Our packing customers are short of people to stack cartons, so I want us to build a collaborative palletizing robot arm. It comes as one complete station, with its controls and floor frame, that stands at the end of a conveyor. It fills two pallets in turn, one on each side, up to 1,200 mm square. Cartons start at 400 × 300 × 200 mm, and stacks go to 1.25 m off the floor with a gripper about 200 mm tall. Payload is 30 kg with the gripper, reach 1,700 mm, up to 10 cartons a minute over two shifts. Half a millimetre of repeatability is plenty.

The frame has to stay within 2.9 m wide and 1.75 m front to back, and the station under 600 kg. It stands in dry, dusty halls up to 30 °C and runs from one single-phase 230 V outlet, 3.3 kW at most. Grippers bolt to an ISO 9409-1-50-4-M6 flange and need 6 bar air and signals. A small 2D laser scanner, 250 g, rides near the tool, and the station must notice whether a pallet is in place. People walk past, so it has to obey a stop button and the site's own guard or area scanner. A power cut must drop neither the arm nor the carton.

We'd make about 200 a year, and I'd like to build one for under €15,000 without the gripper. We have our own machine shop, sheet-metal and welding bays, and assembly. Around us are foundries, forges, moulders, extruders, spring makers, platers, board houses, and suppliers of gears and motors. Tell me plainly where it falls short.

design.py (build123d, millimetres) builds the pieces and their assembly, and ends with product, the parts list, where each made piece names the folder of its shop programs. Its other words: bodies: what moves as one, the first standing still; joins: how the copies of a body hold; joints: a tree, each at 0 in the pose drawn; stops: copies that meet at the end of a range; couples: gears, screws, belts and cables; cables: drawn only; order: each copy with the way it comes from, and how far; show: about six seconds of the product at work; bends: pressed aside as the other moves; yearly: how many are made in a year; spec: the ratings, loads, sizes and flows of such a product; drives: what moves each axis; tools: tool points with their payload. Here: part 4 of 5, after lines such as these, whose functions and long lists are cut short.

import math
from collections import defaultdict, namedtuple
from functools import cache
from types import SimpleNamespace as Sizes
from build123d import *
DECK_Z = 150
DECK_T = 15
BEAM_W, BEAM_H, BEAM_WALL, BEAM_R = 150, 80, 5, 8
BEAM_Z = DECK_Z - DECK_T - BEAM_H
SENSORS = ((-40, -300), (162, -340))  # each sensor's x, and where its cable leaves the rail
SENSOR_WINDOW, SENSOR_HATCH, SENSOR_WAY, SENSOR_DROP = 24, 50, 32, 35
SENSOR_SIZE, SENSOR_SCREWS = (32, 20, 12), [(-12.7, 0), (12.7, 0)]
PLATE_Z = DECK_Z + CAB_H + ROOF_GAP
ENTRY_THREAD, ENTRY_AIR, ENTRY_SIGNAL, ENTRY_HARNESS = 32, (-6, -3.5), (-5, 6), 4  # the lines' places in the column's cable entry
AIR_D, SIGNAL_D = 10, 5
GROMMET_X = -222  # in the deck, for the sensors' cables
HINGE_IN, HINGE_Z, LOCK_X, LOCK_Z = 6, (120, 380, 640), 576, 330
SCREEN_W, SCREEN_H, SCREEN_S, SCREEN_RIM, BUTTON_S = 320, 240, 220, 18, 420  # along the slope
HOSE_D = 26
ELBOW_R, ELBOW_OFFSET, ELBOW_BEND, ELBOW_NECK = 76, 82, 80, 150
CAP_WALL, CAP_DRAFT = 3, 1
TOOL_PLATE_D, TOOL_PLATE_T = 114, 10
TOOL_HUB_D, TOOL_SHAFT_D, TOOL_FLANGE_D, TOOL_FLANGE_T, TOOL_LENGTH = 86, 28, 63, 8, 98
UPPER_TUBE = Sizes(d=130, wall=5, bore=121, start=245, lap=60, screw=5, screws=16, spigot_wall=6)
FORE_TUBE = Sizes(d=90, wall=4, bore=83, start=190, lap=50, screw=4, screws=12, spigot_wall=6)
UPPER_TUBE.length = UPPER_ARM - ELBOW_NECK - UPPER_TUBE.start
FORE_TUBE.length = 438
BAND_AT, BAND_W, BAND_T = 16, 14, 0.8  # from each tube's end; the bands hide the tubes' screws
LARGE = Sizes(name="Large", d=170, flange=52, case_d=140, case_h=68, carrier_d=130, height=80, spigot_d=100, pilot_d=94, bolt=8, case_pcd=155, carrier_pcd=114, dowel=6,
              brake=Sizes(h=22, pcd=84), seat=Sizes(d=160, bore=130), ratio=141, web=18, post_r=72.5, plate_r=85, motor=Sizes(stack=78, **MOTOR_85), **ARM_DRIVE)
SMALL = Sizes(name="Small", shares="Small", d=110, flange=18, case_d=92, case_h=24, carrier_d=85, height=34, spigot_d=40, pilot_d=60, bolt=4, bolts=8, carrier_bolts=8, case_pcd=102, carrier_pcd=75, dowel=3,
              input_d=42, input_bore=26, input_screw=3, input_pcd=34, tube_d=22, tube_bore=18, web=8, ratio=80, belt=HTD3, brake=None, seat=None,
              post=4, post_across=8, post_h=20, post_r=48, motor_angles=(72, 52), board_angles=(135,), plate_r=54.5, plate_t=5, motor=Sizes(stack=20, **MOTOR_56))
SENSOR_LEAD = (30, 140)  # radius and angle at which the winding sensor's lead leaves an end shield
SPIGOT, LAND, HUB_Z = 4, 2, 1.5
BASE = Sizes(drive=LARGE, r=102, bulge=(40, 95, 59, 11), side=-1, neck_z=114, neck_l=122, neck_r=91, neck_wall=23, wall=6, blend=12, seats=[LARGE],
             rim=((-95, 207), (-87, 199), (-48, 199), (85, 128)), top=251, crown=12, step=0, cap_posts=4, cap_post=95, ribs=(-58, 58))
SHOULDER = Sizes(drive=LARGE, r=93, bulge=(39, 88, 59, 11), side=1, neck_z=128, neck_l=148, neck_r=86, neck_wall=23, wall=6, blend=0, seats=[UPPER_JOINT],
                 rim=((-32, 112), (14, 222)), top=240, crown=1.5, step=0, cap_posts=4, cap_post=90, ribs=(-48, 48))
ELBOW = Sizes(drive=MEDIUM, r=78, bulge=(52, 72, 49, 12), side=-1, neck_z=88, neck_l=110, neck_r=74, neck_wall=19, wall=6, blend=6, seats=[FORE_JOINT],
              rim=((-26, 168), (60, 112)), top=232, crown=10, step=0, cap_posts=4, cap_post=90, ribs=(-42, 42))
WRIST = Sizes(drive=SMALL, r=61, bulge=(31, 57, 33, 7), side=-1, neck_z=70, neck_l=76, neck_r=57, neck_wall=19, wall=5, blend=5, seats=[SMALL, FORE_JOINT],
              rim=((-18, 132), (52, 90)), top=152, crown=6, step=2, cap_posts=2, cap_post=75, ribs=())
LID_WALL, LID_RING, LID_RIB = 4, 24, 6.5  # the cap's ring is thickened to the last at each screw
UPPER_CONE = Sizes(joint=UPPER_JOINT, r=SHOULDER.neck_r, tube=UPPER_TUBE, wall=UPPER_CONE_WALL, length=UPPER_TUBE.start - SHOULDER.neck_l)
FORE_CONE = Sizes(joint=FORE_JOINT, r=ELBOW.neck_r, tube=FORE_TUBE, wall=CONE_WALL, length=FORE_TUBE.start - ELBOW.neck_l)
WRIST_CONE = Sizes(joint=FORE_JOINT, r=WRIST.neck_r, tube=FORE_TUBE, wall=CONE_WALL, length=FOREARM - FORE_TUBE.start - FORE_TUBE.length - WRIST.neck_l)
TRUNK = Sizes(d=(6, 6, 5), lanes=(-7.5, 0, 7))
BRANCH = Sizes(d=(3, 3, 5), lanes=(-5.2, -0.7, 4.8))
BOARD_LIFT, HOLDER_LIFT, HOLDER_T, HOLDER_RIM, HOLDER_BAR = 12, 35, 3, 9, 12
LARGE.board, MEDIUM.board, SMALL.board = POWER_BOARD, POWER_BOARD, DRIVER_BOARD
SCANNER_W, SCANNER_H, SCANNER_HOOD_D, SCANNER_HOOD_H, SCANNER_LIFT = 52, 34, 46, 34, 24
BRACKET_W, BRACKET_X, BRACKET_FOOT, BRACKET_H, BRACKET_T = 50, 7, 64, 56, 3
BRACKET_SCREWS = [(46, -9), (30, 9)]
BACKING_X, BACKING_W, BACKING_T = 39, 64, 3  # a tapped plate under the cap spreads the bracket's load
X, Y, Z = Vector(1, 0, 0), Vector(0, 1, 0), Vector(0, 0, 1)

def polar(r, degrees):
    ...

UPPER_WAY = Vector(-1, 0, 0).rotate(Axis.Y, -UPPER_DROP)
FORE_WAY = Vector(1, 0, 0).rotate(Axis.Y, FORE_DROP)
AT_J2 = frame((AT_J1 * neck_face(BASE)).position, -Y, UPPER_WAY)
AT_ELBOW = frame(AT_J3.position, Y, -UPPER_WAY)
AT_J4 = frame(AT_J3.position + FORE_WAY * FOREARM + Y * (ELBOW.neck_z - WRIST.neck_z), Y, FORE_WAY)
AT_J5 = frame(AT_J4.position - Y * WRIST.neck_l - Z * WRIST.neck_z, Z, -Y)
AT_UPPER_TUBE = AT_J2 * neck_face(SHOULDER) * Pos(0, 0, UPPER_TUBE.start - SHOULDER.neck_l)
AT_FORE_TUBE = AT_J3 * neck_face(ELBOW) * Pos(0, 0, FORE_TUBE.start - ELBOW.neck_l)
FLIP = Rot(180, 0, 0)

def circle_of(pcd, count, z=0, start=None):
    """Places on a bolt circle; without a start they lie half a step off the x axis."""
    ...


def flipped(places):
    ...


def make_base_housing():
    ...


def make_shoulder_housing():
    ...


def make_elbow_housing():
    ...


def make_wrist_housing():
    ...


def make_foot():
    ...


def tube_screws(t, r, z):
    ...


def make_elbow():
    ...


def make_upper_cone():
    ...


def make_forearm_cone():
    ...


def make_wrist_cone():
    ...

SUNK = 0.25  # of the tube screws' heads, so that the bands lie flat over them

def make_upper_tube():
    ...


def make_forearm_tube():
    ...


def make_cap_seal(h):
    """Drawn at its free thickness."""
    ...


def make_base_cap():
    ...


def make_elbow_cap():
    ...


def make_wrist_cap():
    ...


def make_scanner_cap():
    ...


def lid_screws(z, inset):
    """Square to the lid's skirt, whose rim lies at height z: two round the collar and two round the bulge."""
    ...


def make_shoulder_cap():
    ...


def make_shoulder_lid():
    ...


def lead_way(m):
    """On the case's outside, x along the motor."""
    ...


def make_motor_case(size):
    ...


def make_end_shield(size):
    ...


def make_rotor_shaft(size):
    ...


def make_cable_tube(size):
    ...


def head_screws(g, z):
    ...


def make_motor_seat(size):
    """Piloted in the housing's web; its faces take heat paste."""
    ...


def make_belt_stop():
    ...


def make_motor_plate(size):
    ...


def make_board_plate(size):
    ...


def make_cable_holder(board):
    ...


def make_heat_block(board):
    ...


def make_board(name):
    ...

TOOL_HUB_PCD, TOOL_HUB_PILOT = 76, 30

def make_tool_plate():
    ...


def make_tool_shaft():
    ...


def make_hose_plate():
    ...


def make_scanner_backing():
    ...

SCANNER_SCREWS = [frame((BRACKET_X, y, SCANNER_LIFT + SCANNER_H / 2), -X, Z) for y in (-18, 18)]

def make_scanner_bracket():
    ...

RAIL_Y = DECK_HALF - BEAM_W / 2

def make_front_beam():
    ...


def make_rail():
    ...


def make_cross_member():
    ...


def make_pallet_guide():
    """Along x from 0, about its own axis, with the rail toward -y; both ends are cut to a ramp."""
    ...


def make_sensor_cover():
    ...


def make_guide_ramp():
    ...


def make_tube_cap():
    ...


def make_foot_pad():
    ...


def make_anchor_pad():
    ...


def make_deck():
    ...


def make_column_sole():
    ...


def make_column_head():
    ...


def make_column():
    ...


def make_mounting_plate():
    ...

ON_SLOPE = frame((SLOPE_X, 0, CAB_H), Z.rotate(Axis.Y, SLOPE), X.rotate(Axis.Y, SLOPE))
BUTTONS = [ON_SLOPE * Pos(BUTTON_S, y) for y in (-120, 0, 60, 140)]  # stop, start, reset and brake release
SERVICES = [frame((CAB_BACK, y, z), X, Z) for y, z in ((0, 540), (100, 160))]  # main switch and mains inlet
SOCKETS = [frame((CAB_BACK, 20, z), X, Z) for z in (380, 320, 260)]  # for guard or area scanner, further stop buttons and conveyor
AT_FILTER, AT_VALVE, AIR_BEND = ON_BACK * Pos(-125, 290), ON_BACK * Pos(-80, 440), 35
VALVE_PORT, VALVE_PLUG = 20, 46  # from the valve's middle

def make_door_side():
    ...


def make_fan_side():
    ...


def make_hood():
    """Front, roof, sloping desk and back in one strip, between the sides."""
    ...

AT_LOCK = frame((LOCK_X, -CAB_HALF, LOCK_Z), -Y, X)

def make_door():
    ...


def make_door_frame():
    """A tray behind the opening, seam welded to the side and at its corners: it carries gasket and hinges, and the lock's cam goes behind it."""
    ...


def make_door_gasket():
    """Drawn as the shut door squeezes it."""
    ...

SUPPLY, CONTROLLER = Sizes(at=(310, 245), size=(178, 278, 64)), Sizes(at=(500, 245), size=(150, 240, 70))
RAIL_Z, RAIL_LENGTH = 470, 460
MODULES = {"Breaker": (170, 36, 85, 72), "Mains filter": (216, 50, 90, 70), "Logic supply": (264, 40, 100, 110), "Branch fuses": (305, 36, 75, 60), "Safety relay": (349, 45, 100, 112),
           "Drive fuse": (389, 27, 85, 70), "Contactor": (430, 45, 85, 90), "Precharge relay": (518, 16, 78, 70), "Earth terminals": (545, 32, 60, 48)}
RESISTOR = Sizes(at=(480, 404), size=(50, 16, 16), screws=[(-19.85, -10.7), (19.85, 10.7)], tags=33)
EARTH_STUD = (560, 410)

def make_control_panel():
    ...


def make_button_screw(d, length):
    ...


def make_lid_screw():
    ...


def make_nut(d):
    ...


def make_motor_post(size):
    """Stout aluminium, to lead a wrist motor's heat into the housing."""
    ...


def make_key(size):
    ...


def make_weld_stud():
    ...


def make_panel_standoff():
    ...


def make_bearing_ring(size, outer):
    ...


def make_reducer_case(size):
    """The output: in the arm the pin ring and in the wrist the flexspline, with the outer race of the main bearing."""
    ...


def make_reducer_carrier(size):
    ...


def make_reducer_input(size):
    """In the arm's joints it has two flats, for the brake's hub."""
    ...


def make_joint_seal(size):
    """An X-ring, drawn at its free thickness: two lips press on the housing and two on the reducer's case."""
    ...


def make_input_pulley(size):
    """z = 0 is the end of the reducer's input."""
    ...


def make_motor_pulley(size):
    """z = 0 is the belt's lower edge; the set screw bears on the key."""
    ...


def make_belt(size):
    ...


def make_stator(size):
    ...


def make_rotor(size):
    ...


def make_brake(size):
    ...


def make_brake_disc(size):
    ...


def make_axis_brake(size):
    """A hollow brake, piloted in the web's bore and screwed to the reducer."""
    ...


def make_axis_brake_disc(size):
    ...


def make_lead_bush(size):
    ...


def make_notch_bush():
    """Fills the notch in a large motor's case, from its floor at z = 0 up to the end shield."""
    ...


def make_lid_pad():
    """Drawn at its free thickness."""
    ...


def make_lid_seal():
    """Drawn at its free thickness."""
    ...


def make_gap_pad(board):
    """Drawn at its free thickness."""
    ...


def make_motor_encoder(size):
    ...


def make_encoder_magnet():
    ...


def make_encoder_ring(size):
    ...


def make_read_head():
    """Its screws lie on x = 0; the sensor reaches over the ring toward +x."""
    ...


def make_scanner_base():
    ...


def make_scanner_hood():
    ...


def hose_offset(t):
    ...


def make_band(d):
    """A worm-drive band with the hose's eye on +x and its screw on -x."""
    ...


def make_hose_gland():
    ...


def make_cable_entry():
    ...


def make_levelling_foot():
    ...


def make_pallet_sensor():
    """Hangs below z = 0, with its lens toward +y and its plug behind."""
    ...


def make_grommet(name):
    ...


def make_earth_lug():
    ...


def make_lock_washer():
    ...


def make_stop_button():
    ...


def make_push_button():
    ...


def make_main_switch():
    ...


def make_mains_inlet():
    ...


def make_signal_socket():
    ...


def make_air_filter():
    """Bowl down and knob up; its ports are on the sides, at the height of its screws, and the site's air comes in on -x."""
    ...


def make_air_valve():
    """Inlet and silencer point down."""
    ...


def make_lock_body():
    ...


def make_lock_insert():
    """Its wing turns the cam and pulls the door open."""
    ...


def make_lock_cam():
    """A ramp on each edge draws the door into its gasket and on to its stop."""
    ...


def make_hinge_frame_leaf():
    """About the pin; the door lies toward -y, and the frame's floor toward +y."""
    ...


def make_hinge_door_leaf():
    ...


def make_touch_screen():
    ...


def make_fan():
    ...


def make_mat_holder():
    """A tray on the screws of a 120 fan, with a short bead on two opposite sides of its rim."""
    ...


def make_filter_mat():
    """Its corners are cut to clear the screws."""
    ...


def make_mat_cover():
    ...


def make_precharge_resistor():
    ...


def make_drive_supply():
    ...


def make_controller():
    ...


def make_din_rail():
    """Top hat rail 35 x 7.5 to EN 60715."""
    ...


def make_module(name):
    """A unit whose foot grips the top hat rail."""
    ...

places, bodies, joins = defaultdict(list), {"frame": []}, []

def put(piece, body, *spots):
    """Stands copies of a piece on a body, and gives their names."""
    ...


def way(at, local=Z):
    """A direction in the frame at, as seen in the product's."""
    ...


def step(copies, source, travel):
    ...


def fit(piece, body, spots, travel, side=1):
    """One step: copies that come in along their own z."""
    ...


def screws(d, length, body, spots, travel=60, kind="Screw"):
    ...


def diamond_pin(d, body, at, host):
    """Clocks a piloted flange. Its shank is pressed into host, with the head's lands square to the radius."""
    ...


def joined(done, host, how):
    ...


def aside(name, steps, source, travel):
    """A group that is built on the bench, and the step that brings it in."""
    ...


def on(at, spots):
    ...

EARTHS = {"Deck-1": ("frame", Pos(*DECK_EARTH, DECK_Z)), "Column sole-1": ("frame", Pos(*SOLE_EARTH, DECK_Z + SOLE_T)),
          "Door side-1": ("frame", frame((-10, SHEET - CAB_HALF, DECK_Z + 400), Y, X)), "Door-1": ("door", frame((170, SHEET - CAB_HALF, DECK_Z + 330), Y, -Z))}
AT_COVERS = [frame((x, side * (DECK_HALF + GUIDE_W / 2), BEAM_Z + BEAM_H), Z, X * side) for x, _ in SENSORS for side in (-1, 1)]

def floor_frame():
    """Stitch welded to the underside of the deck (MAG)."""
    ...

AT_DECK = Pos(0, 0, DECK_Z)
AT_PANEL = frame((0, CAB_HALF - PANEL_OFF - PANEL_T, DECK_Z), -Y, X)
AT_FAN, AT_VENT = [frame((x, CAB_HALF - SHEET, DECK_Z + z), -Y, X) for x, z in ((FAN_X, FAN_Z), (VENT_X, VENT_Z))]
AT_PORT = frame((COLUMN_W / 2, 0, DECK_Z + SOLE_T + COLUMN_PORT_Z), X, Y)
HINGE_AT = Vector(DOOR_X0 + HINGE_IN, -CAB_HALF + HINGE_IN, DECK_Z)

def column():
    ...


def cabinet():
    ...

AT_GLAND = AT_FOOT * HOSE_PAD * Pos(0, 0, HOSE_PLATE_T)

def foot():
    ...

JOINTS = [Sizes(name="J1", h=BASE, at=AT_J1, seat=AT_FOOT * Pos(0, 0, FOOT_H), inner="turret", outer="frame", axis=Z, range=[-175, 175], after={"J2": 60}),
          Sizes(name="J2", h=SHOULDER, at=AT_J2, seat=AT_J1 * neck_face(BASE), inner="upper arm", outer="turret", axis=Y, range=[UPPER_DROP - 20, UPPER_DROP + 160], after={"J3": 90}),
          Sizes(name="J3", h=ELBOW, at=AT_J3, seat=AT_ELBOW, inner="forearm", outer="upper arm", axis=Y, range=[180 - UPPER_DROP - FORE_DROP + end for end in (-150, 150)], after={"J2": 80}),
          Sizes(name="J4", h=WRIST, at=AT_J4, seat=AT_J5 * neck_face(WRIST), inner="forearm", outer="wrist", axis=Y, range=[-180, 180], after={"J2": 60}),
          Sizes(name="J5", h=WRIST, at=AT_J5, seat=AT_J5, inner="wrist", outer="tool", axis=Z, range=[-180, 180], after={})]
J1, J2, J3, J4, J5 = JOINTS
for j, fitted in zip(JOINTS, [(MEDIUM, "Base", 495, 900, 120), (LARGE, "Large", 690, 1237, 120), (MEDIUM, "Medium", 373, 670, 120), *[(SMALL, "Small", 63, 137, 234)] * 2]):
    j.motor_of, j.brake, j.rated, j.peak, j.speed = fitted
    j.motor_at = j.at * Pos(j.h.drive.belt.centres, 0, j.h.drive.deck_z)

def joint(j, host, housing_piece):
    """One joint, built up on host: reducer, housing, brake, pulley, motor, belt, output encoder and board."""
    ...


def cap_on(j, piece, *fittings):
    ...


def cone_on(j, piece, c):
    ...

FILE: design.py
def tube_fixed(t, at, body, piece, spigots, band, eye):
    """The laps are grit-blasted and bonded; their screws go in at once, and are tightened when the epoxy has cured. A band goes over each ring of screws, its eye turned by that angle."""
    joins.extend([f"{piece}-1", f"{spigot}-1", "glue"] for spigot in spigots)
    heights = (BAND_AT, t.length - BAND_AT)
    steps = [screws(t.screw, 10, body, [at * p for p in pair], 30, "Sunk screw") for pair in zip(*[tube_screws(t, t.d / 2 - SUNK, z) for z in heights])]
    bands = put(band, body, *[at * Pos(0, 0, z) * Rot(0, 0, eye) for z in heights])
    joins.extend([copy, f"{piece}-1", "clamp"] for copy in bands)
    return steps + [{"put": bands, "in_place": "opened"}]


AT_BRACKET = AT_J5 * Pos(0, 0, WRIST.top)
AT_SCANNER = AT_BRACKET * Pos(BRACKET_X + BRACKET_T, 0, SCANNER_LIFT)
AT_TOOL = AT_J5 * Pos(0, 0, -TOOL_PLATE_T)
UPPER_EYE, FORE_EYE = 70, -80


def scanner():
    steps = [joined(fit("Scanner grommet", "wrist", [AT_BRACKET * Pos(-14, 0)], 20), "Scanner cap-1", "snap"),
             fit("Scanner backing", "wrist", [AT_BRACKET * Pos(0, 0, -CAP_WALL - BACKING_T)], 70, -1), fit("Scanner bracket", "wrist", [AT_BRACKET], 20),
             screws(3, 10, "wrist", [AT_BRACKET * Pos(x, y, BRACKET_T) for x, y in BRACKET_SCREWS], 20),
             step(put("Scanner base", "wrist", AT_SCANNER) + put("Scanner hood", "wrist", AT_SCANNER), way(AT_SCANNER, X), 70)]
    return steps + [screws(3, 8, "wrist", on(AT_BRACKET, SCANNER_SCREWS), 20)]


def wrist():
    """Built on the bench from the tool end in."""
    steps = [fit("Tool plate", "tool", [AT_J5], 0), diamond_pin(4, "tool", AT_TOOL * Pos(TOOL_HUB_PCD / 2, 0) * FLIP, "Tool plate-1"), fit("Tool shaft", "tool", [AT_TOOL], 30, -1),
             screws(5, 16, "tool", flipped(on(AT_TOOL, circle_of(TOOL_HUB_PCD, 6, -TOOL_FLANGE_T))), 30)]
    steps += joint(J5, "Tool plate-1", "Wrist housing") + joint(J4, "Wrist housing-1", "Wrist housing") + cone_on(J4, "Wrist cone", WRIST_CONE)
    return aside("wrist", steps, FORE_WAY, FORE_TUBE.lap + 2)


order = floor_frame() + column() + cabinet() + foot()
order += joint(J1, "Foot-1", "Base housing") + joint(J2, "Base housing-1", "Shoulder housing") + cone_on(J2, "Upper cone", UPPER_CONE)
order += [fit("Upper tube", "upper arm", [AT_UPPER_TUBE], 80), step(put("Elbow", "upper arm", AT_ELBOW), UPPER_WAY, 80)]
order += tube_fixed(UPPER_TUBE, AT_UPPER_TUBE, "upper arm", "Upper tube", ("Upper cone", "Elbow"), "Upper band", UPPER_EYE)
order += joint(J3, "Elbow-1", "Elbow housing") + cone_on(J3, "Forearm cone", FORE_CONE) + [fit("Forearm tube", "forearm", [AT_FORE_TUBE], 60)] + wrist()
order += tube_fixed(FORE_TUBE, AT_FORE_TUBE, "forearm", "Forearm tube", ("Forearm cone", "Wrist cone"), "Forearm band", FORE_EYE)
order += cap_on(J1, "Base cap") + cap_on(J2, "Shoulder cap") + cap_on(J3, "Elbow cap") + cap_on(J4, "Wrist cap") + cap_on(J5, "Scanner cap", scanner)
order += [joined(fit("Lid seal", "upper arm", [AT_J2 * Pos(0, 0, SHOULDER.top + LID_RING)], 50), "Shoulder cap-1", "glue")]
order += [joined(fit("Lid pad", "upper arm", [J2.motor_at * Pos(0, 0, LARGE.motor.top)], 30), "Large end shield-2", "glue"), fit("Shoulder lid", "upper arm", [AT_J2 * Pos(0, 0, SHOULDER.top)], 50)]
order += [fit("Lid screw", "upper arm", [AT_J2 * p], 20) for p in lid_screws(SHOULDER.top, -0.05)]

# ================================================================ cables
# 230 V, 15 A: mains inlet > main switch > breaker > filter > drive supply and logic supply.
# Earth: mains inlet > earth terminals > a screw or stud each on control panel, deck, column, cabinet and door. The arm is bolted to the column on bare faces.
# 48 V, 62 A: drive supply, which limits the current > drive fuse 63 A > contactors 1 and 2 in series > a red and a black wire of 10 mm2 (FEP) to the M5 terminals of J1, J2 and J3.
#   Precharge: a relay and 4.7 ohm lie across contactor 2. Contactor 1 and that relay close first, and fill the boards' 3,360 uF, starting at 10 A; 0.1 s later the boards report 46 V, and the controller
#   closes contactor 2. If they don't, it stops the robot. The mirror contacts of all three lie in the safety relay's feedback loop, so that a welded one bars the next start.
#   A 20 A fuse on J3's board > 2.5 mm2 (FEP) to the latching plugs of J4 and J5. The controller plans each move within 2.6 kW for the drives, or 54 A.
# 24 V, 10 A: logic supply > branch fuses > controller (4 A), bus (3 A), safety relay with the brake line (4 A) and fan (1 A); from the controller to screen, start button, air valve and pallet sensors.
# Bus: CAN, 24 V, the torque-off line and the brake line in one grey cable, controller > J1 > J2 > J3 > J4 > J5 > scanner.
#   The CAN pair ends in 120 ohm at the controller's port and on J5's board (ISO 11898-2); the scanner hangs on a short stub.
# J1 to J3: each power board feeds its motor by three cores of 6 mm2 (FEP) on M5 terminals (38 A rated, 78 A at most). J4 and J5: each driver board feeds its motor by one plugged lead (15 A peak).
#   Every board switches its brake between the brake line, behind a 1 A fuse, and ground, and reads winding sensor, motor encoder and output encoder.
# Stop button, further stop buttons, and the guard or area scanner of the site (two channels each), and reset button > safety relay. It tells the controller, which brakes the arm under power;
#   0.5 s later its contacts open the brake line, the torque-off line, both contactors and the precharge relay, whatever the processors do (stop category 1). The brakes' clamps let them close in 30 ms.
# The release button, while it is held, feeds the brake line past the safety relay: the joint that is picked on the screen is freed in short pulses, and can be pushed aside.
# Air, 6 bar: filter regulator > valve, both outside the cabinet > one unbroken tube through cabinet, column and foot > the hose, whose end hangs ready for the gripper. The valve keeps its state through a stop, and the gripper holds without air, so no carton drops.
RED, DARK, GREY, ORANGE, BLUE, EARTH = "#b5231c rubber", "black rubber", "#8a8d90 rubber", "#e2711d rubber", "#2a6fd0 rubber", "#9ab52a rubber"
cables = []


def via(body, at, *points):
    """Points of a cable in the frame at: (x, y, z), or (x, y, z, direction)."""
    return [(body, (at * Pos(*p[:3])).position, Vector(way(at, Vector(p[3]).normalized())) if len(p) > 3 else None) for p in points]


def cable(d, finish, points):
    through = []
    for k, (body, here, heading) in enumerate(points):
        before, after = points[max(k - 1, 0)][1], points[min(k + 1, len(points) - 1)][1]
        heading = heading or sum(((b - a).normalized() for a, b in ((before, here), (here, after)) if a != b), Vector()).normalized()
        through.append([body, [round(v, 1) for v in here], [round(v, 3) for v in heading]])
    cables.append({"d": d, "finish": finish, "through": through})


def backward(points):
    return [(body, here, heading and -heading) for body, here, heading in points[::-1]]


def board_top(j):
    return j.h.drive.deck_z + BOARD_LIFT + j.h.drive.board.t


def holder_top(j):
    return board_top(j) + HOLDER_LIFT + HOLDER_T


def pin(j, end, k):
    """Where strand k (plus, minus, bus) lands on a joint's board; end is axis or link. A trunk's two lugs share a terminal."""
    plugs = j.h.drive.board.plugs
    if k == 2:
        return plugs[f"{end} bus"][:2]
    outlet = plugs.get(f"{end} power") or (plugs["wrist power"] if (j, end) == (J3, "link") else None)
    return (outlet[0], outlet[1] + (-2.85, 2.85)[k]) if outlet else plugs[("plus", "minus")[k]][:2]


def arch(j, a, b, z):
    """A half circle up from (x, y) a and down to b, both at height z."""
    span = Vector(b) - Vector(a)
    return via(j.inner, j.at, (*a, z, Z), ((a[0] + b[0]) / 2, (a[1] + b[1]) / 2, z + span.length / 2, span), (*b, z, -Z))


def up_the_axis(j, k):
    """From the reducer's output side, loose through the cable tube and up to the holder, and over to the board."""
    lane, end = (0, j.h.drive.board.harness.lanes[k]), pin(j, "axis", k)
    return via(j.outer, j.at, (*lane, -SPIGOT - 2, Z), (*lane, 10, Z)) + arch(j, lane, end, holder_top(j)) + via(j.inner, j.at, (*end, board_top(j), -Z))


LUG_Z = 9  # a cable's middle at its lug, over the board
PHASE_DROP = 26  # a phase lead bends down within this height, and runs straight on to an upright lug


def out_of_the_neck(j, k):
    """From the board to the neck; at the shoulder that is back over the board and past the motor."""
    h, top, start = j.h, board_top(j), pin(j, "link", k)
    here = lambda *points: via(j.inner, j.at, *points)
    plugged, lug = here((*start, top, Z)), here((*start, top + LUG_Z, -X), (start[0] - 12, start[1], top + LUG_Z, -X))
    if h is WRIST:
        x, y = h.drive.board.link_x, BRANCH.lanes[k]
        return plugged + arch(j, start, (x, y), holder_top(j)) + here((x, y, h.neck_z + 22, -Z))
    if h is ELBOW:
        y = -BRANCH.lanes[k]
        return plugged + arch(j, start, (-64, y), top + 28) + here((-77, y, 126, -Z), (-77, y, h.neck_z + 20, -Z), (-97, y, h.neck_z, -X))
    if h is BASE:
        y = (-7, 7, 0)[k]
        return (plugged + arch(j, start, (-90, y), top + 20) if k == 2 else lug + here((-90, y, top - 14, -Z))) + here((-90, y, h.neck_z + 26 - 7 * k, -Z))
    dz = 7 - 7 * k
    rise = plugged + here((*start, top + 28, Z)) if k == 2 else lug + here((-79, start[1], top + 30, Z), (-79, start[1], top + 38 + dz, Z), (-58, start[1] + 12, 222 + dz), (-20, 30, 222 + dz))
    return rise + here((4, 43, 220 + dz), (36, 54, 216 + dz), (68, 60, 206 + dz), (99, 49, 180 + dz), (113, 35, 152 + dz), (127, 16, 133 + dz), (h.neck_l + 4, 0, h.neck_z + dz, X))


def terminal(x, z, depth):
    """On the front of a unit on the control panel."""
    return via("frame", AT_PANEL, (x, z, depth, Z), (x, z, depth + 12, Z))


def module_terminal(name, row, across=0, second=False):
    x, _, h, depth = MODULES[name]
    return terminal(x + 55 * second + across, RAIL_Z + row * (h / 2 - 22), depth)


def unit_terminal(unit, k, row=1):
    (x, z), (w, h, depth) = unit.at, unit.size
    return terminal(x - w / 2 + 15 + 16 * k, z + row * (h / 2 - 20), depth)


def behind(at, depth=40, across=0):
    return via("frame", AT_DECK * at, (across, 0, -depth, -Z), (across, 0, -depth - 20, -Z))


def wire(d, finish, a, b, bow=35):
    """Between two terminals in the cabinet, in a bow clear of the units."""
    middle = (a[-1][1] + b[-1][1]) / 2
    cable(d, finish, a + [("frame", Vector(middle.X, min(a[-1][1].Y, b[-1][1].Y, 60) - bow, middle.Z), None)] + backward(b))


def up_the_column(across, lane):
    z = AT_PORT.position.Z
    return via("frame", Location(), (175, across, z + lane, -X), (122, across, z + lane, -X), (60, across, z + lane, -X), (lane, across, z + 60, Z), (lane, across, PLATE_Z, Z), (lane, across, PLATE_Z + 30, Z))


def bow_to(points, y=-20):
    return [("frame", Vector(points[-1][1].X - 60, y, (points[-1][1].Z + AT_PORT.position.Z) / 2), None)]


for k, (finish, source) in enumerate(((RED, module_terminal("Contactor", 1, second=True)), (DARK, unit_terminal(SUPPLY, 8)), (GREY, unit_terminal(CONTROLLER, 0)))):
    trunk, lane, branch, thin = TRUNK.d[k], TRUNK.lanes[k], BRANCH.d[k], BRANCH.lanes[k]
    cable(trunk, finish, source + bow_to(source) + up_the_column(ENTRY_HARNESS, -lane) + up_the_axis(J1, k))
    cable(trunk, finish, out_of_the_neck(J1, k) + up_the_axis(J2, k))
    cable(trunk, finish, out_of_the_neck(J2, k) + via("upper arm", AT_UPPER_TUBE, (0, lane, UPPER_TUBE.length, Z))
          + via("upper arm", AT_ELBOW, (ELBOW_BEND, lane, -ELBOW_OFFSET, -X), (26, lane, -58)) + up_the_axis(J3, k))
    cable(branch, finish, out_of_the_neck(J3, k) + via("forearm", AT_FORE_TUBE, (0, -thin, 0, Z), (0, thin, FORE_TUBE.length, Z))
          + via("forearm", AT_J4, (-WRIST.neck_l + 4, thin, WRIST.neck_z, X)) + backward(out_of_the_neck(J4, k)))
    cable(branch, finish, backward(up_the_axis(J4, k)) + backward(out_of_the_neck(J5, k)))

for j in JOINTS:
    g, m, top, plugs = j.h.drive, j.motor_of.motor, board_top(j), j.h.drive.board.plugs
    plug = lambda name, high=10: via(j.inner, j.at, (*plugs[name][:2], top + high, -Z), (*plugs[name][:2], top, -Z))
    leads = [via(j.inner, j.motor_at * lead_way(m), (0, lane, math.sqrt((m.bore / 2 - 3) ** 2 - lane ** 2) - m.d / 2, Z), (0, lane, 2, Z)) for lane in m.lead_lanes]
    eye = Vector(*polar(1, 155))
    encoder = via(j.inner, j.motor_at, (*polar(m.ears / 2 - 4, 155), m.top + m.brake_h + 5, eye))
    if g.seat:
        for lead, phase in zip(leads, "WVU"):
            cable(m.lead_d, ORANGE, lead + plug(phase, g.deck_z + m.lead_z - top - PHASE_DROP))
        r, z = g.pilot_d / 2 - 0.1, g.height + g.brake.h
        cable(2.5, BLUE, via(j.inner, j.at, (*polar(r, 88), z, polar(1, 88)), (*polar(r + 8, 88), z + 8, Z)) + arch(j, polar(r + 8, 81), plugs["brake"][:2], top + 10) + plug("brake")[1:])
        radius, angle = SENSOR_LEAD
        sensor = via(j.inner, j.motor_at, (*polar(radius, angle), m.case_h - 5, Z), (*polar(radius, angle), m.top, Z), (*polar(radius + 7, angle), m.top + 7, polar(1, angle)))
        for d, lead, a, high, name in ((2.5, encoder, 155, 5, "rotor encoder"), (2, sensor, angle, 7, "winding")):
            x, y = polar(m.d / 2 + 8, a)
            cable(d, GREY, lead + via(j.inner, j.motor_at, (*polar(m.d / 2, a), m.top + high, polar(1, a)), (x, y, m.top + high - 8, -Z), (x, y, top - g.deck_z + 36, -Z))
                  + via(j.inner, j.at, (4, (y + plugs[name][1]) / 2, top + 25, -X)) + plug(name, 14))
    else:
        cable(m.lead_d, ORANGE, leads[0] + plug("motor", g.deck_z + m.lead_z - top - 3.5 * m.lead_d))
        cable(2.5, BLUE, via(j.inner, j.motor_at, (*polar(m.brake_d / 2, 140), m.top + 9, polar(1, 140)), (*polar(m.d / 2 + 2, 140), m.top + 7), (*polar(m.d / 2 + 14, 140), m.top - 8)) + plug("brake"))
        cable(2.5, GREY, encoder + via(j.inner, j.motor_at, (*polar(m.brake_d / 2 - 3, 155), m.top + m.brake_h + 5, eye), (*polar(m.brake_d / 2 + 5.5, 155), m.top + m.brake_h - 4, -Z),
                                       (*polar(m.d / 2 + 5, 153), m.top)) + plug("rotor encoder"))
    head, edge = head_screws(g, 0)[0].position.X, (max(g.board.x1 + 4, 8), 23)
    cable(2.5, GREY, via(j.inner, j.at, (head, 13, g.deck_z + 2, Y), (head + 12, 23, g.deck_z + 5, X), (edge[0] - 8, 23, g.deck_z + 5, X), (*edge, g.deck_z + 13, Z))
          + arch(j, edge, plugs["output encoder"][:2], top + 8) + plug("output encoder")[1:])
cable(4, GREY, via("wrist", AT_J5, (*pin(J5, "axis", 2), board_top(J5), Z), (*pin(J5, "axis", 2), board_top(J5) + 18, Z), (-14, 0, WRIST.top - 8, Z), (-14, 0, WRIST.top + 14, Z),
                   (-1, 0, WRIST.top + SCANNER_LIFT + 6, X), (BRACKET_X + BRACKET_T, 0, WRIST.top + SCANNER_LIFT + 6, X)))

wire(9, DARK, behind(SERVICES[1]), behind(SERVICES[0], across=-5), 0)
wire(8, DARK, behind(SERVICES[0], across=5), module_terminal("Breaker", 1))
wire(3, EARTH, behind(SERVICES[1], across=7), module_terminal("Earth terminals", 1))
resistor_tags = [terminal(RESISTOR.at[0] + side * RESISTOR.tags, RESISTOR.at[1], RESISTOR.size[2] / 2 + 2) for side in (-1, 1)]
valve_lead = via("frame", AT_DECK * AT_VALVE, (VALVE_PLUG, 0, 32, Z), (VALVE_PLUG, AIR_BEND / 2, 32 + AIR_BEND / 2, Y), *[(VALVE_PLUG, AIR_BEND, z, -Z) for z in (32, -30)])
for d, finish, a, b in [(3, RED, module_terminal("Contactor", 1, -14), module_terminal("Precharge relay", 1)), (3, RED, module_terminal("Precharge relay", -1), resistor_tags[1]),
                        (3, RED, resistor_tags[0], module_terminal("Contactor", 1, -14, True)), (4, BLUE, module_terminal("Safety relay", -1, 13), module_terminal("Precharge relay", 0, -3)),
                        (3, BLUE, module_terminal("Contactor", 0, 17, True), unit_terminal(CONTROLLER, 3)), (3, GREY, module_terminal("Safety relay", -1, -13), module_terminal("Contactor", 0, -15)),
                        (3, GREY, module_terminal("Contactor", 0, -7), module_terminal("Contactor", 0, -15, True)), (3, GREY, module_terminal("Contactor", 0, -7, True), module_terminal("Precharge relay", 0, 4)),
                        (8, DARK, module_terminal("Breaker", -1), module_terminal("Mains filter", 1)), (8, DARK, module_terminal("Mains filter", -1, -12), unit_terminal(SUPPLY, 0)),
                        (6, DARK, module_terminal("Mains filter", -1, 12), module_terminal("Logic supply", 1)), (6, RED, unit_terminal(SUPPLY, 6), module_terminal("Drive fuse", 1)),
                        (6, RED, module_terminal("Drive fuse", -1), module_terminal("Contactor", -1, -10)), (6, RED, module_terminal("Contactor", 1), module_terminal("Contactor", -1, -10, True)),
                        (5, BLUE, module_terminal("Logic supply", -1), module_terminal("Branch fuses", 1)), (5, BLUE, module_terminal("Branch fuses", -1, -12), unit_terminal(CONTROLLER, 1)),
                        (4, BLUE, module_terminal("Branch fuses", -1, -4), unit_terminal(CONTROLLER, 0, -1)), (4, BLUE, module_terminal("Branch fuses", -1, 4), module_terminal("Safety relay", 0)),
                        (4, GREY, behind(BUTTONS[3]), module_terminal("Safety relay", 1, 14)), (5, GREY, behind(SOCKETS[0]), module_terminal("Safety relay", 1, -14)),
                        (5, GREY, behind(SOCKETS[1]), module_terminal("Safety relay", 1, -7)), (5, GREY, behind(SOCKETS[2]), unit_terminal(CONTROLLER, 6, -1)),
                        (4, BLUE, module_terminal("Safety relay", -1, -5), module_terminal("Contactor", 0, 10)),
                        (4, BLUE, module_terminal("Safety relay", -1, 5), module_terminal("Contactor", 0, 10, True)), (5, GREY, behind(BUTTONS[0]), module_terminal("Safety relay", 1)),
                        (4, GREY, behind(BUTTONS[1]), unit_terminal(CONTROLLER, 6)), (4, GREY, behind(BUTTONS[2]), module_terminal("Safety relay", 1, 7)),
                        (4, GREY, module_terminal("Safety relay", 0, 7), unit_terminal(CONTROLLER, 7)), (4, GREY, valve_lead, unit_terminal(CONTROLLER, 5)),
                        (6, GREY, behind(ON_SLOPE * Pos(SCREEN_S, -60), 36), unit_terminal(CONTROLLER, 4)),
                        *[(2, finish, via("frame", AT_FAN, (pole, 0, 38, Z), (pole, 0, 60, Z)), source)
                          for finish, pole, source in ((RED, 5, module_terminal("Branch fuses", -1, 12)), (DARK, -5, module_terminal("Logic supply", 0)))]]:
    wire(d, finish, a, b)
earth_ways = [module_terminal("Earth terminals", -1, across) for across in (-12, -6, 0, 6, 12)]

for source, (body, at), bow in zip(earth_ways, EARTHS.values(), ([(470, 20, 300), (380, -95, 165)], [(470, 0, 330), (260, -65, 185)], [(420, -20, 590), (160, -140, 555), (80, -178, 550)],
                                                                  [(420, -40, 570), (130, -130, 520), (50, -150, 450), (95, -170, 385), (155, -192, 395)])):
    cable(3, EARTH, source + via("frame", Location(), *bow) + via(body, at, (45, 0, 6, -X), (18, 0, 3.5, -X)))
wire(3, EARTH, earth_ways[-1], terminal(EARTH_STUD[0] + 14, EARTH_STUD[1], 5.5))
for k in range(len(AT_COVERS)):
    # The rear sensors' cables run a little lower
    (start_x, lead_x), side, low, hole_x = SENSORS[k // 2], (-1, 1)[k % 2], 8 * (k // 2), GROMMET_X + (-2.3, 2.3)[k // 2]
    level = BEAM_Z + BEAM_H / 2
    rail = [(x, side * (RAIL_Y + out * (BEAM_W / 2 + past)), level, Y * -side) for x, out, past in ((start_x, 1, 3), (start_x, 1, -12), (lead_x, -1, -12), (lead_x, -1, 6))]
    cable(4, GREY, via("frame", AT_COVERS[k], (0, -SENSOR_SIZE[1] / 2 - 10, -SENSOR_DROP - SENSOR_SIZE[2] / 2, -Y))
          + via("frame", Location(), *rail[:2], (start_x - 60, side * (RAIL_Y + 10), level - low), (lead_x + 60, side * (RAIL_Y - 10), level - low), *rail[2:],
                       (lead_x, side * 50, level - low, Y * -side), (GROMMET_X - 35, side * 2.3, level - low, X),
                       (hole_x, side * 2.3, DECK_Z - DECK_T - 6, Z), (hole_x, side * 2.3, DECK_Z + 20, Z), (-150, -125 + side * 3, DECK_Z + 70 - low), (150, -125 + side * 3, DECK_Z + 70 - low),
                       (420, 20 + side * 5, DECK_Z + 100 - low)) + backward(unit_terminal(CONTROLLER, 2 + k, -1)))
cable(AIR_D, BLUE, via("frame", AT_DECK * AT_FILTER, (20, 0, 20, X), (30, 0, 20, X), (30 + AIR_BEND, AIR_BEND, 20, Y)) + via("frame", AT_DECK * AT_VALVE, (VALVE_PORT, -11, 20, Y)))
air_line = via("frame", AT_DECK * AT_VALVE, (-VALVE_PORT, 0, 35, Z), (-VALVE_PORT - AIR_BEND, 0, 35 + AIR_BEND, -X), *[(-VALVE_PORT - 2 * AIR_BEND, 0, z, -Z) for z in (35, -20)])
air_line += via("frame", Location(), (520, -140, DECK_Z + 470))
for d, finish, source, (across, lane) in ((AIR_D, BLUE, air_line, ENTRY_AIR), (SIGNAL_D, GREY, unit_terminal(CONTROLLER, 2), ENTRY_SIGNAL)):
    cable(d, finish, source + bow_to(source, -70) + up_the_column(across, lane) + via("frame", AT_GLAND, (0.8 * lane, 0, -70, Z), (0.8 * lane, 0, 10, Z)))


def through_eye(band, k, t):
    return via("upper arm" if t is UPPER_TUBE else "forearm", places[band][k], (hose_offset(t), 0, -12, Z), (hose_offset(t), 0, 12, Z))


# The corrugated hose: a wide loop below the shoulder, along the upper arm, a loop at the elbow, along the forearm, and a loose end under the wrist; drawn smooth
# The first loop is 1,200 long, so that it winds round the base over J1's whole range with the arm raised
cable(HOSE_D, DARK, via("frame", AT_GLAND, (0, 0, 10, Z), (0, 0, 36, Z))
      + via("frame", Location(), (5, -227, 1015), (-9, -275, 960), (-59, -308, 918), (-122, -350, 915), (-156, -414, 949))
      + via("turret", Location(), (-132, -493, 999), (-74, -568, 1042), (-27, -605, 1095), (0, -596, 1150), (1, -555, 1197))
      + via("upper arm", Location(), (-32, -501, 1223), (-82, -454, 1228), (-132, -402, 1233), (-194, -306, 1249))
      + through_eye("Upper band", 0, UPPER_TUBE) + via("upper arm", Location(), (-520, -284, 1172)) + through_eye("Upper band", 1, UPPER_TUBE)
      + via("upper arm", Location(), (-803, -294, 1117), (-814, -326, 1092), (-825, -348, 1046), (-874, -347, 960), (-925, -345, 860))
      + via("forearm", Location(), (-985, -305, 775), (-1045, -235, 775), (-1040, -175, 815), (-975, -118, 845), (-898, -80, 850))
      + through_eye("Forearm band", 0, FORE_TUBE) + through_eye("Forearm band", 1, FORE_TUBE)
      + via("forearm", Location(), (-612, -70, 405), (-590, -95, 300), (-545, -125, 225), (-464, -145, 210), (-379, -138, 256), (-318, -105, 330)))

joints, couples, drives = [], [], []
for j in JOINTS:
    g = j.h.drive
    parent, child = (j.inner, j.outer) if g is SMALL else (j.outer, j.inner)
    joints += [{"name": j.name, "type": "hinge", "on": parent, "moves": child, "at": list(j.at.position), "axis": list(j.axis), "range": j.range, **({"after": j.after} if j.after else {})},
               *[{"name": f"{j.name} {what}", "type": "hinge", "on": j.inner, "moves": f"{j.name} {what}", "at": list(at.position), "axis": list(j.axis)}
                 for what, at in (("input", j.at), ("rotor", j.motor_at))]]
    couples += [{"follows": f"{j.name} input", "drive": j.name, "ratio": -g.ratio, "between": [j.input, j.case], "unit": True},
                {"follows": f"{j.name} rotor", "drive": f"{j.name} input", "between": [j.small, j.large], "belt": j.belt}]
    drives.append({"joint": j.name, "by": [j.stator, j.rotor], "rated": j.rated, "peak": j.peak, "speed": j.speed, "brake": True})
DOOR_SWING = 112
joints += [{"name": "door", "type": "hinge", "on": "frame", "moves": "door", "at": list(HINGE_AT + Z * HINGE_Z[0]), "axis": [0, 0, -1], "range": [0, DOOR_SWING], "after": {"latch": 90}},
           # The lock's quarter-turn stops and its friction ring lie inside the bought unit
           {"name": "latch", "type": "hinge", "on": "door", "moves": "latch", "at": list((AT_DECK * AT_LOCK).position), "axis": [0, 1, 0], "range": [0, 90], "holds_by": ["Lock body-1", "Lock insert-1"]}]


def pose(seconds, turn, shoulder, elbow, tool):
    """The wrist cancels shoulder and elbow, so that the tool hangs plumb."""
    return {"move": {"J1": turn, "J2": shoulder, "J3": elbow, "J4": -shoulder - elbow, "J5": tool}, "seconds": seconds}


if __name__ == "__main__":
    assembly = Compound(children=[
        *[at * make_deck() for at in places["Deck"]],  # Deck
        *[at * make_front_beam() for at in places["Front beam"]],  # Front beam
        *[at * make_rail() for at in places["Rail"]],  # Rail
        *[at * make_cross_member() for at in places["Cross member"]],  # Cross member
        *[at * make_tube_cap() for at in places["Tube cap"]],  # Tube cap
        *[at * make_foot_pad() for at in places["Foot pad"]],  # Foot pad
        *[at * make_anchor_pad() for at in places["Anchor pad"]],  # Anchor pad
        *[at * make_pallet_guide() for at in places["Pallet guide"]],  # Pallet guide
        *[at * make_guide_ramp() for at in places["Guide ramp"]],  # Guide ramp
        *[at * make_lock_washer() for at in places["Lock washer"]],  # Lock washer
        *[at * make_earth_lug() for at in places["Earth lug"]],  # Earth lug
        *[at * make_levelling_foot() for at in places["Levelling foot"]],  # Levelling foot
        *[at * make_pallet_sensor() for at in places["Pallet sensor"]],  # Pallet sensor
        *[at * make_sensor_cover() for at in places["Sensor cover"]],  # Sensor cover
        *[at * make_grommet("Deck grommet") for at in places["Deck grommet"]],  # Deck grommet
        *[at * make_grommet("Rail grommet") for at in places["Rail grommet"]],  # Rail grommet
        *[at * make_grommet("Air grommet") for at in places["Air grommet"]],  # Air grommet
        *[at * make_grommet("Valve grommet") for at in places["Valve grommet"]],  # Valve grommet
        *[at * make_grommet("Scanner grommet") for at in places["Scanner grommet"]],  # Scanner grommet
        *[at * make_column_sole() for at in places["Column sole"]],  # Column sole
        *[at * make_column() for at in places["Column"]],  # Column
        *[at * make_column_head() for at in places["Column head"]],  # Column head
        *[at * make_cable_entry() for at in places["Cable entry"]],  # Cable entry
        *[at * make_fan_side() for at in places["Fan side"]],  # Fan side
        *[at * make_panel_standoff() for at in places["Panel standoff"]],  # Panel standoff
        *[at * make_hood() for at in places["Hood"]],  # Hood
        *[at * make_door_side() for at in places["Door side"]],  # Door side
        *[at * make_door_frame() for at in places["Door frame"]],  # Door frame
        *[at * make_door_gasket() for at in places["Door gasket"]],  # Door gasket
        *[at * make_door() for at in places["Door"]],  # Door
        *[at * make_hinge_frame_leaf() for at in places["Hinge frame leaf"]],  # Hinge frame leaf
        *[at * make_hinge_door_leaf() for at in places["Hinge door leaf"]],  # Hinge door leaf
        *[at * make_weld_stud() for at in places["Weld stud"]],  # Weld stud
        *[at * make_lock_body() for at in places["Lock body"]],  # Lock body
        *[at * make_nut(22) for at in places["Panel nut"]],  # Panel nut
        *[at * make_lock_insert() for at in places["Lock insert"]],  # Lock insert
        *[at * make_lock_cam() for at in places["Lock cam"]],  # Lock cam
        *[at * make_touch_screen() for at in places["Touch screen"]],  # Touch screen
        *[at * make_fan() for at in places["Fan"]],  # Fan
        *[at * make_mat_holder() for at in places["Mat holder"]],  # Mat holder
        *[at * make_filter_mat() for at in places["Filter mat"]],  # Filter mat
        *[at * make_mat_cover() for at in places["Mat cover"]],  # Mat cover
        *[at * make_stop_button() for at in places["Stop button"]],  # Stop button
        *[at * make_push_button() for at in places["Push button"]],  # Push button
        *[at * make_push_button() for at in places["Release button"]],  # Release button
        *[at * make_main_switch() for at in places["Main switch"]],  # Main switch
        *[at * make_mains_inlet() for at in places["Mains inlet"]],  # Mains inlet
        *[at * make_signal_socket() for at in places["Signal socket"]],  # Signal socket
        *[at * make_air_filter() for at in places["Air filter"]],  # Air filter
        *[at * make_air_valve() for at in places["Air valve"]],  # Air valve
        *[at * make_control_panel() for at in places["Control panel"]],  # Control panel
        *[at * make_drive_supply() for at in places["Drive supply"]],  # Drive supply
        *[at * make_controller() for at in places["Controller"]],  # Controller
        *[at * make_din_rail() for at in places["Din rail"]],  # Din rail
        *[at * make_module("Breaker") for at in places["Breaker"]],  # Breaker
        *[at * make_module("Mains filter") for at in places["Mains filter"]],  # Mains filter
        *[at * make_module("Logic supply") for at in places["Logic supply"]],  # Logic supply
        *[at * make_module("Branch fuses") for at in places["Branch fuses"]],  # Branch fuses
        *[at * make_module("Safety relay") for at in places["Safety relay"]],  # Safety relay
        *[at * make_module("Drive fuse") for at in places["Drive fuse"]],  # Drive fuse
        *[at * make_module("Contactor") for at in places["Contactor"]],  # Contactor
        *[at * make_module("Precharge relay") for at in places["Precharge relay"]],  # Precharge relay
        *[at * make_precharge_resistor() for at in places["Precharge resistor"]],  # Precharge resistor
        *[at * make_module("Earth terminals") for at in places["Earth terminals"]],  # Earth terminals
        *[at * make_mounting_plate() for at in places["Mounting plate"]],  # Mounting plate
        *[at * make_foot() for at in places["Foot"]],  # Foot
        *[at * make_hose_plate() for at in places["Hose plate"]],  # Hose plate
        *[at * make_hose_gland() for at in places["Hose gland"]],  # Hose gland
        *[at * make_reducer_case("Large") for at in places["Large reducer case"]],  # Large reducer case
        *[at * make_reducer_carrier("Large") for at in places["Large reducer carrier"]],  # Large reducer carrier
        *[at * make_reducer_input("Large") for at in places["Large reducer input"]],  # Large reducer input
        *[at * make_cable_tube("Large") for at in places["Large cable tube"]],  # Large cable tube
        *[at * make_base_housing() for at in places["Base housing"]],  # Base housing
        *[at * make_joint_seal("Large") for at in places["Large joint seal"]],  # Large joint seal
        *[at * make_axis_brake_disc("Large") for at in places["Base brake disc"]],  # Base brake disc
        *[at * make_axis_brake("Large") for at in places["Base brake"]],  # Base brake
        *[at * make_motor_seat("Large") for at in places["Large motor seat"]],  # Large motor seat
        *[at * make_input_pulley("Large") for at in places["Large input pulley"]],  # Large input pulley
        *[at * make_encoder_ring("Large") for at in places["Large encoder ring"]],  # Large encoder ring
        *[at * make_rotor_shaft("Medium") for at in places["Medium rotor shaft"]],  # Medium rotor shaft
        *[at * make_rotor("Medium") for at in places["Medium rotor"]],  # Medium rotor
        *[at * make_bearing_ring("Large", False) for at in places["Large bearing inner"]],  # Large bearing inner
        *[at * make_bearing_ring("Large", True) for at in places["Large bearing outer"]],  # Large bearing outer
        *[at * make_motor_case("Medium") for at in places["Medium motor case"]],  # Medium motor case
        *[at * make_stator("Medium") for at in places["Medium stator"]],  # Medium stator
        *[at * make_notch_bush() for at in places["Large lead bush"]],  # Large lead bush
        *[at * make_end_shield("Large") for at in places["Large end shield"]],  # Large end shield
        *[at * make_encoder_magnet() for at in places["Encoder magnet"]],  # Encoder magnet
        *[at * make_motor_encoder("Large") for at in places["Large motor encoder"]],  # Large motor encoder
        *[at * make_motor_plate("Large") for at in places["Large motor plate"]],  # Large motor plate
        *[at * make_key("Large") for at in places["Large key"]],  # Large key
        *[at * make_motor_pulley("Large") for at in places["Large motor pulley"]],  # Large motor pulley
        *[at * make_belt("Large") for at in places["Large belt"]],  # Large belt
        *[at * make_belt_stop() for at in places["Belt stop"]],  # Belt stop
        *[at * make_board_plate("Large") for at in places["Large board plate"]],  # Large board plate
        *[at * make_heat_block("Power board") for at in places["Power heat block"]],  # Power heat block
        *[at * make_gap_pad("Power board") for at in places["Power gap pad"]],  # Power gap pad
        *[at * make_read_head() for at in places["Read head"]],  # Read head
        *[at * make_board("Power board") for at in places["Power board"]],  # Power board
        *[at * make_cable_holder("Power board") for at in places["Power cable holder"]],  # Power cable holder
        *[at * make_shoulder_housing() for at in places["Shoulder housing"]],  # Shoulder housing
        *[at * make_axis_brake_disc("Large") for at in places["Large brake disc"]],  # Large brake disc
        *[at * make_axis_brake("Large") for at in places["Large brake"]],  # Large brake
        *[at * make_rotor_shaft("Large") for at in places["Large rotor shaft"]],  # Large rotor shaft
        *[at * make_rotor("Large") for at in places["Large rotor"]],  # Large rotor
        *[at * make_motor_case("Large") for at in places["Large motor case"]],  # Large motor case
        *[at * make_stator("Large") for at in places["Large stator"]],  # Large stator
        *[at * make_upper_cone() for at in places["Upper cone"]],  # Upper cone
        *[at * make_upper_tube() for at in places["Upper tube"]],  # Upper tube
        *[at * make_elbow() for at in places["Elbow"]],  # Elbow
        *[at * make_band(UPPER_TUBE.d) for at in places["Upper band"]],  # Upper band
        *[at * make_reducer_case("Medium") for at in places["Medium reducer case"]],  # Medium reducer case
        *[at * make_reducer_carrier("Medium") for at in places["Medium reducer carrier"]],  # Medium reducer carrier
        *[at * make_reducer_input("Medium") for at in places["Medium reducer input"]],  # Medium reducer input
        *[at * make_cable_tube("Medium") for at in places["Medium cable tube"]],  # Medium cable tube
        *[at * make_elbow_housing() for at in places["Elbow housing"]],  # Elbow housing
        *[at * make_joint_seal("Medium") for at in places["Medium joint seal"]],  # Medium joint seal
        *[at * make_axis_brake_disc("Medium") for at in places["Medium brake disc"]],  # Medium brake disc
        *[at * make_axis_brake("Medium") for at in places["Medium brake"]],  # Medium brake
        *[at * make_motor_seat("Medium") for at in places["Medium motor seat"]],  # Medium motor seat
        *[at * make_motor_plate("Medium") for at in places["Medium motor plate"]],  # Medium motor plate
        *[at * make_board_plate("Medium") for at in places["Medium board plate"]],  # Medium board plate
        *[at * make_forearm_cone() for at in places["Forearm cone"]],  # Forearm cone
        *[at * make_forearm_tube() for at in places["Forearm tube"]],  # Forearm tube
        *[at * make_tool_plate() for at in places["Tool plate"]],  # Tool plate
        *[at * make_tool_shaft() for at in places["Tool shaft"]],  # Tool shaft
        *[at * make_reducer_case("Small") for at in places["Small reducer case"]],  # Small reducer case
        *[at * make_reducer_carrier("Small") for at in places["Small reducer carrier"]],  # Small reducer carrier
        *[at * make_reducer_input("Small") for at in places["Small reducer input"]],  # Small reducer input
        *[at * make_cable_tube("Small") for at in places["Small cable tube"]],  # Small cable tube
        *[at * make_wrist_housing() for at in places["Wrist housing"]],  # Wrist housing
        *[at * make_joint_seal("Small") for at in places["Small joint seal"]],  # Small joint seal
        *[at * make_motor_post("Small") for at in places["Small motor post"]],  # Small motor post
        *[at * make_input_pulley("Small") for at in places["Small input pulley"]],  # Small input pulley
        *[at * make_encoder_ring("Small") for at in places["Small encoder ring"]],  # Small encoder ring
        *[at * make_rotor_shaft("Small") for at in places["Small rotor shaft"]],  # Small rotor shaft
        *[at * make_rotor("Small") for at in places["Small rotor"]],  # Small rotor
        *[at * make_bearing_ring("Small", False) for at in places["Small bearing inner"]],  # Small bearing inner
        *[at * make_bearing_ring("Small", True) for at in places["Small bearing outer"]],  # Small bearing outer
        *[at * make_motor_case("Small") for at in places["Small motor case"]],  # Small motor case
        *[at * make_stator("Small") for at in places["Small stator"]],  # Small stator
        *[at * make_lead_bush("Small") for at in places["Small lead bush"]],  # Small lead bush
        *[at * make_end_shield("Small") for at in places["Small end shield"]],  # Small end shield
        *[at * make_brake_disc("Small") for at in places["Small brake disc"]],  # Small brake disc
        *[at * make_brake("Small") for at in places["Small brake"]],  # Small brake
        *[at * make_motor_encoder("Small") for at in places["Small motor encoder"]],  # Small motor encoder
        *[at * make_motor_plate("Small") for at in places["Small motor plate"]],  # Small motor plate
        *[at * make_key("Small") for at in places["Small key"]],  # Small key
        *[at * make_motor_pulley("Small") for at in places["Small motor pulley"]],  # Small motor pulley
        *[at * make_belt("Small") for at in places["Small belt"]],  # Small belt
        *[at * make_board_plate("Small") for at in places["Small board plate"]],  # Small board plate
        *[at * make_heat_block("Driver board") for at in places["Heat block"]],  # Heat block
        *[at * make_gap_pad("Driver board") for at in places["Gap pad"]],  # Gap pad
        *[at * make_board("Driver board") for at in places["Driver board"]],  # Driver board
        *[at * make_cable_holder("Driver board") for at in places["Cable holder"]],  # Cable holder
        *[at * make_wrist_cone() for at in places["Wrist cone"]],  # Wrist cone
        *[at * make_band(FORE_TUBE.d) for at in places["Forearm band"]],  # Forearm band
        *[at * make_cap_seal(BASE) for at in places["Base cap seal"]],  # Base cap seal
        *[at * make_base_cap() for at in places["Base cap"]],  # Base cap
        *[at * make_cap_seal(SHOULDER) for at in places["Shoulder cap seal"]],  # Shoulder cap seal
        *[at * make_shoulder_cap() for at in places["Shoulder cap"]],  # Shoulder cap
        *[at * make_cap_seal(ELBOW) for at in places["Elbow cap seal"]],  # Elbow cap seal
        *[at * make_elbow_cap() for at in places["Elbow cap"]],  # Elbow cap
        *[at * make_cap_seal(WRIST) for at in places["Wrist cap seal"]],  # Wrist cap seal
        *[at * make_wrist_cap() for at in places["Wrist cap"]],  # Wrist cap
        *[at * make_scanner_cap() for at in places["Scanner cap"]],  # Scanner cap
        *[at * make_scanner_backing() for at in places["Scanner backing"]],  # Scanner backing
        *[at * make_scanner_bracket() for at in places["Scanner bracket"]],  # Scanner bracket
        *[at * make_scanner_base() for at in places["Scanner base"]],  # Scanner base
        *[at * make_scanner_hood() for at in places["Scanner hood"]],  # Scanner hood
        *[at * make_lid_seal() for at in places["Lid seal"]],  # Lid seal
        *[at * make_lid_pad() for at in places["Lid pad"]],  # Lid pad
        *[at * make_shoulder_lid() for at in places["Shoulder lid"]],  # Shoulder lid
        *[at * make_lid_screw() for at in places["Lid screw"]],  # Lid screw
        *[at * make_button_screw(3, 8) for at in places["Button screw M3x8"]],  # Button screw M3x8
        *[at * make_button_screw(4, 6) for at in places["Button screw M4x6"]],  # Button screw M4x6
        *[at * make_button_screw(4, 8) for at in places["Button screw M4x8"]],  # Button screw M4x8
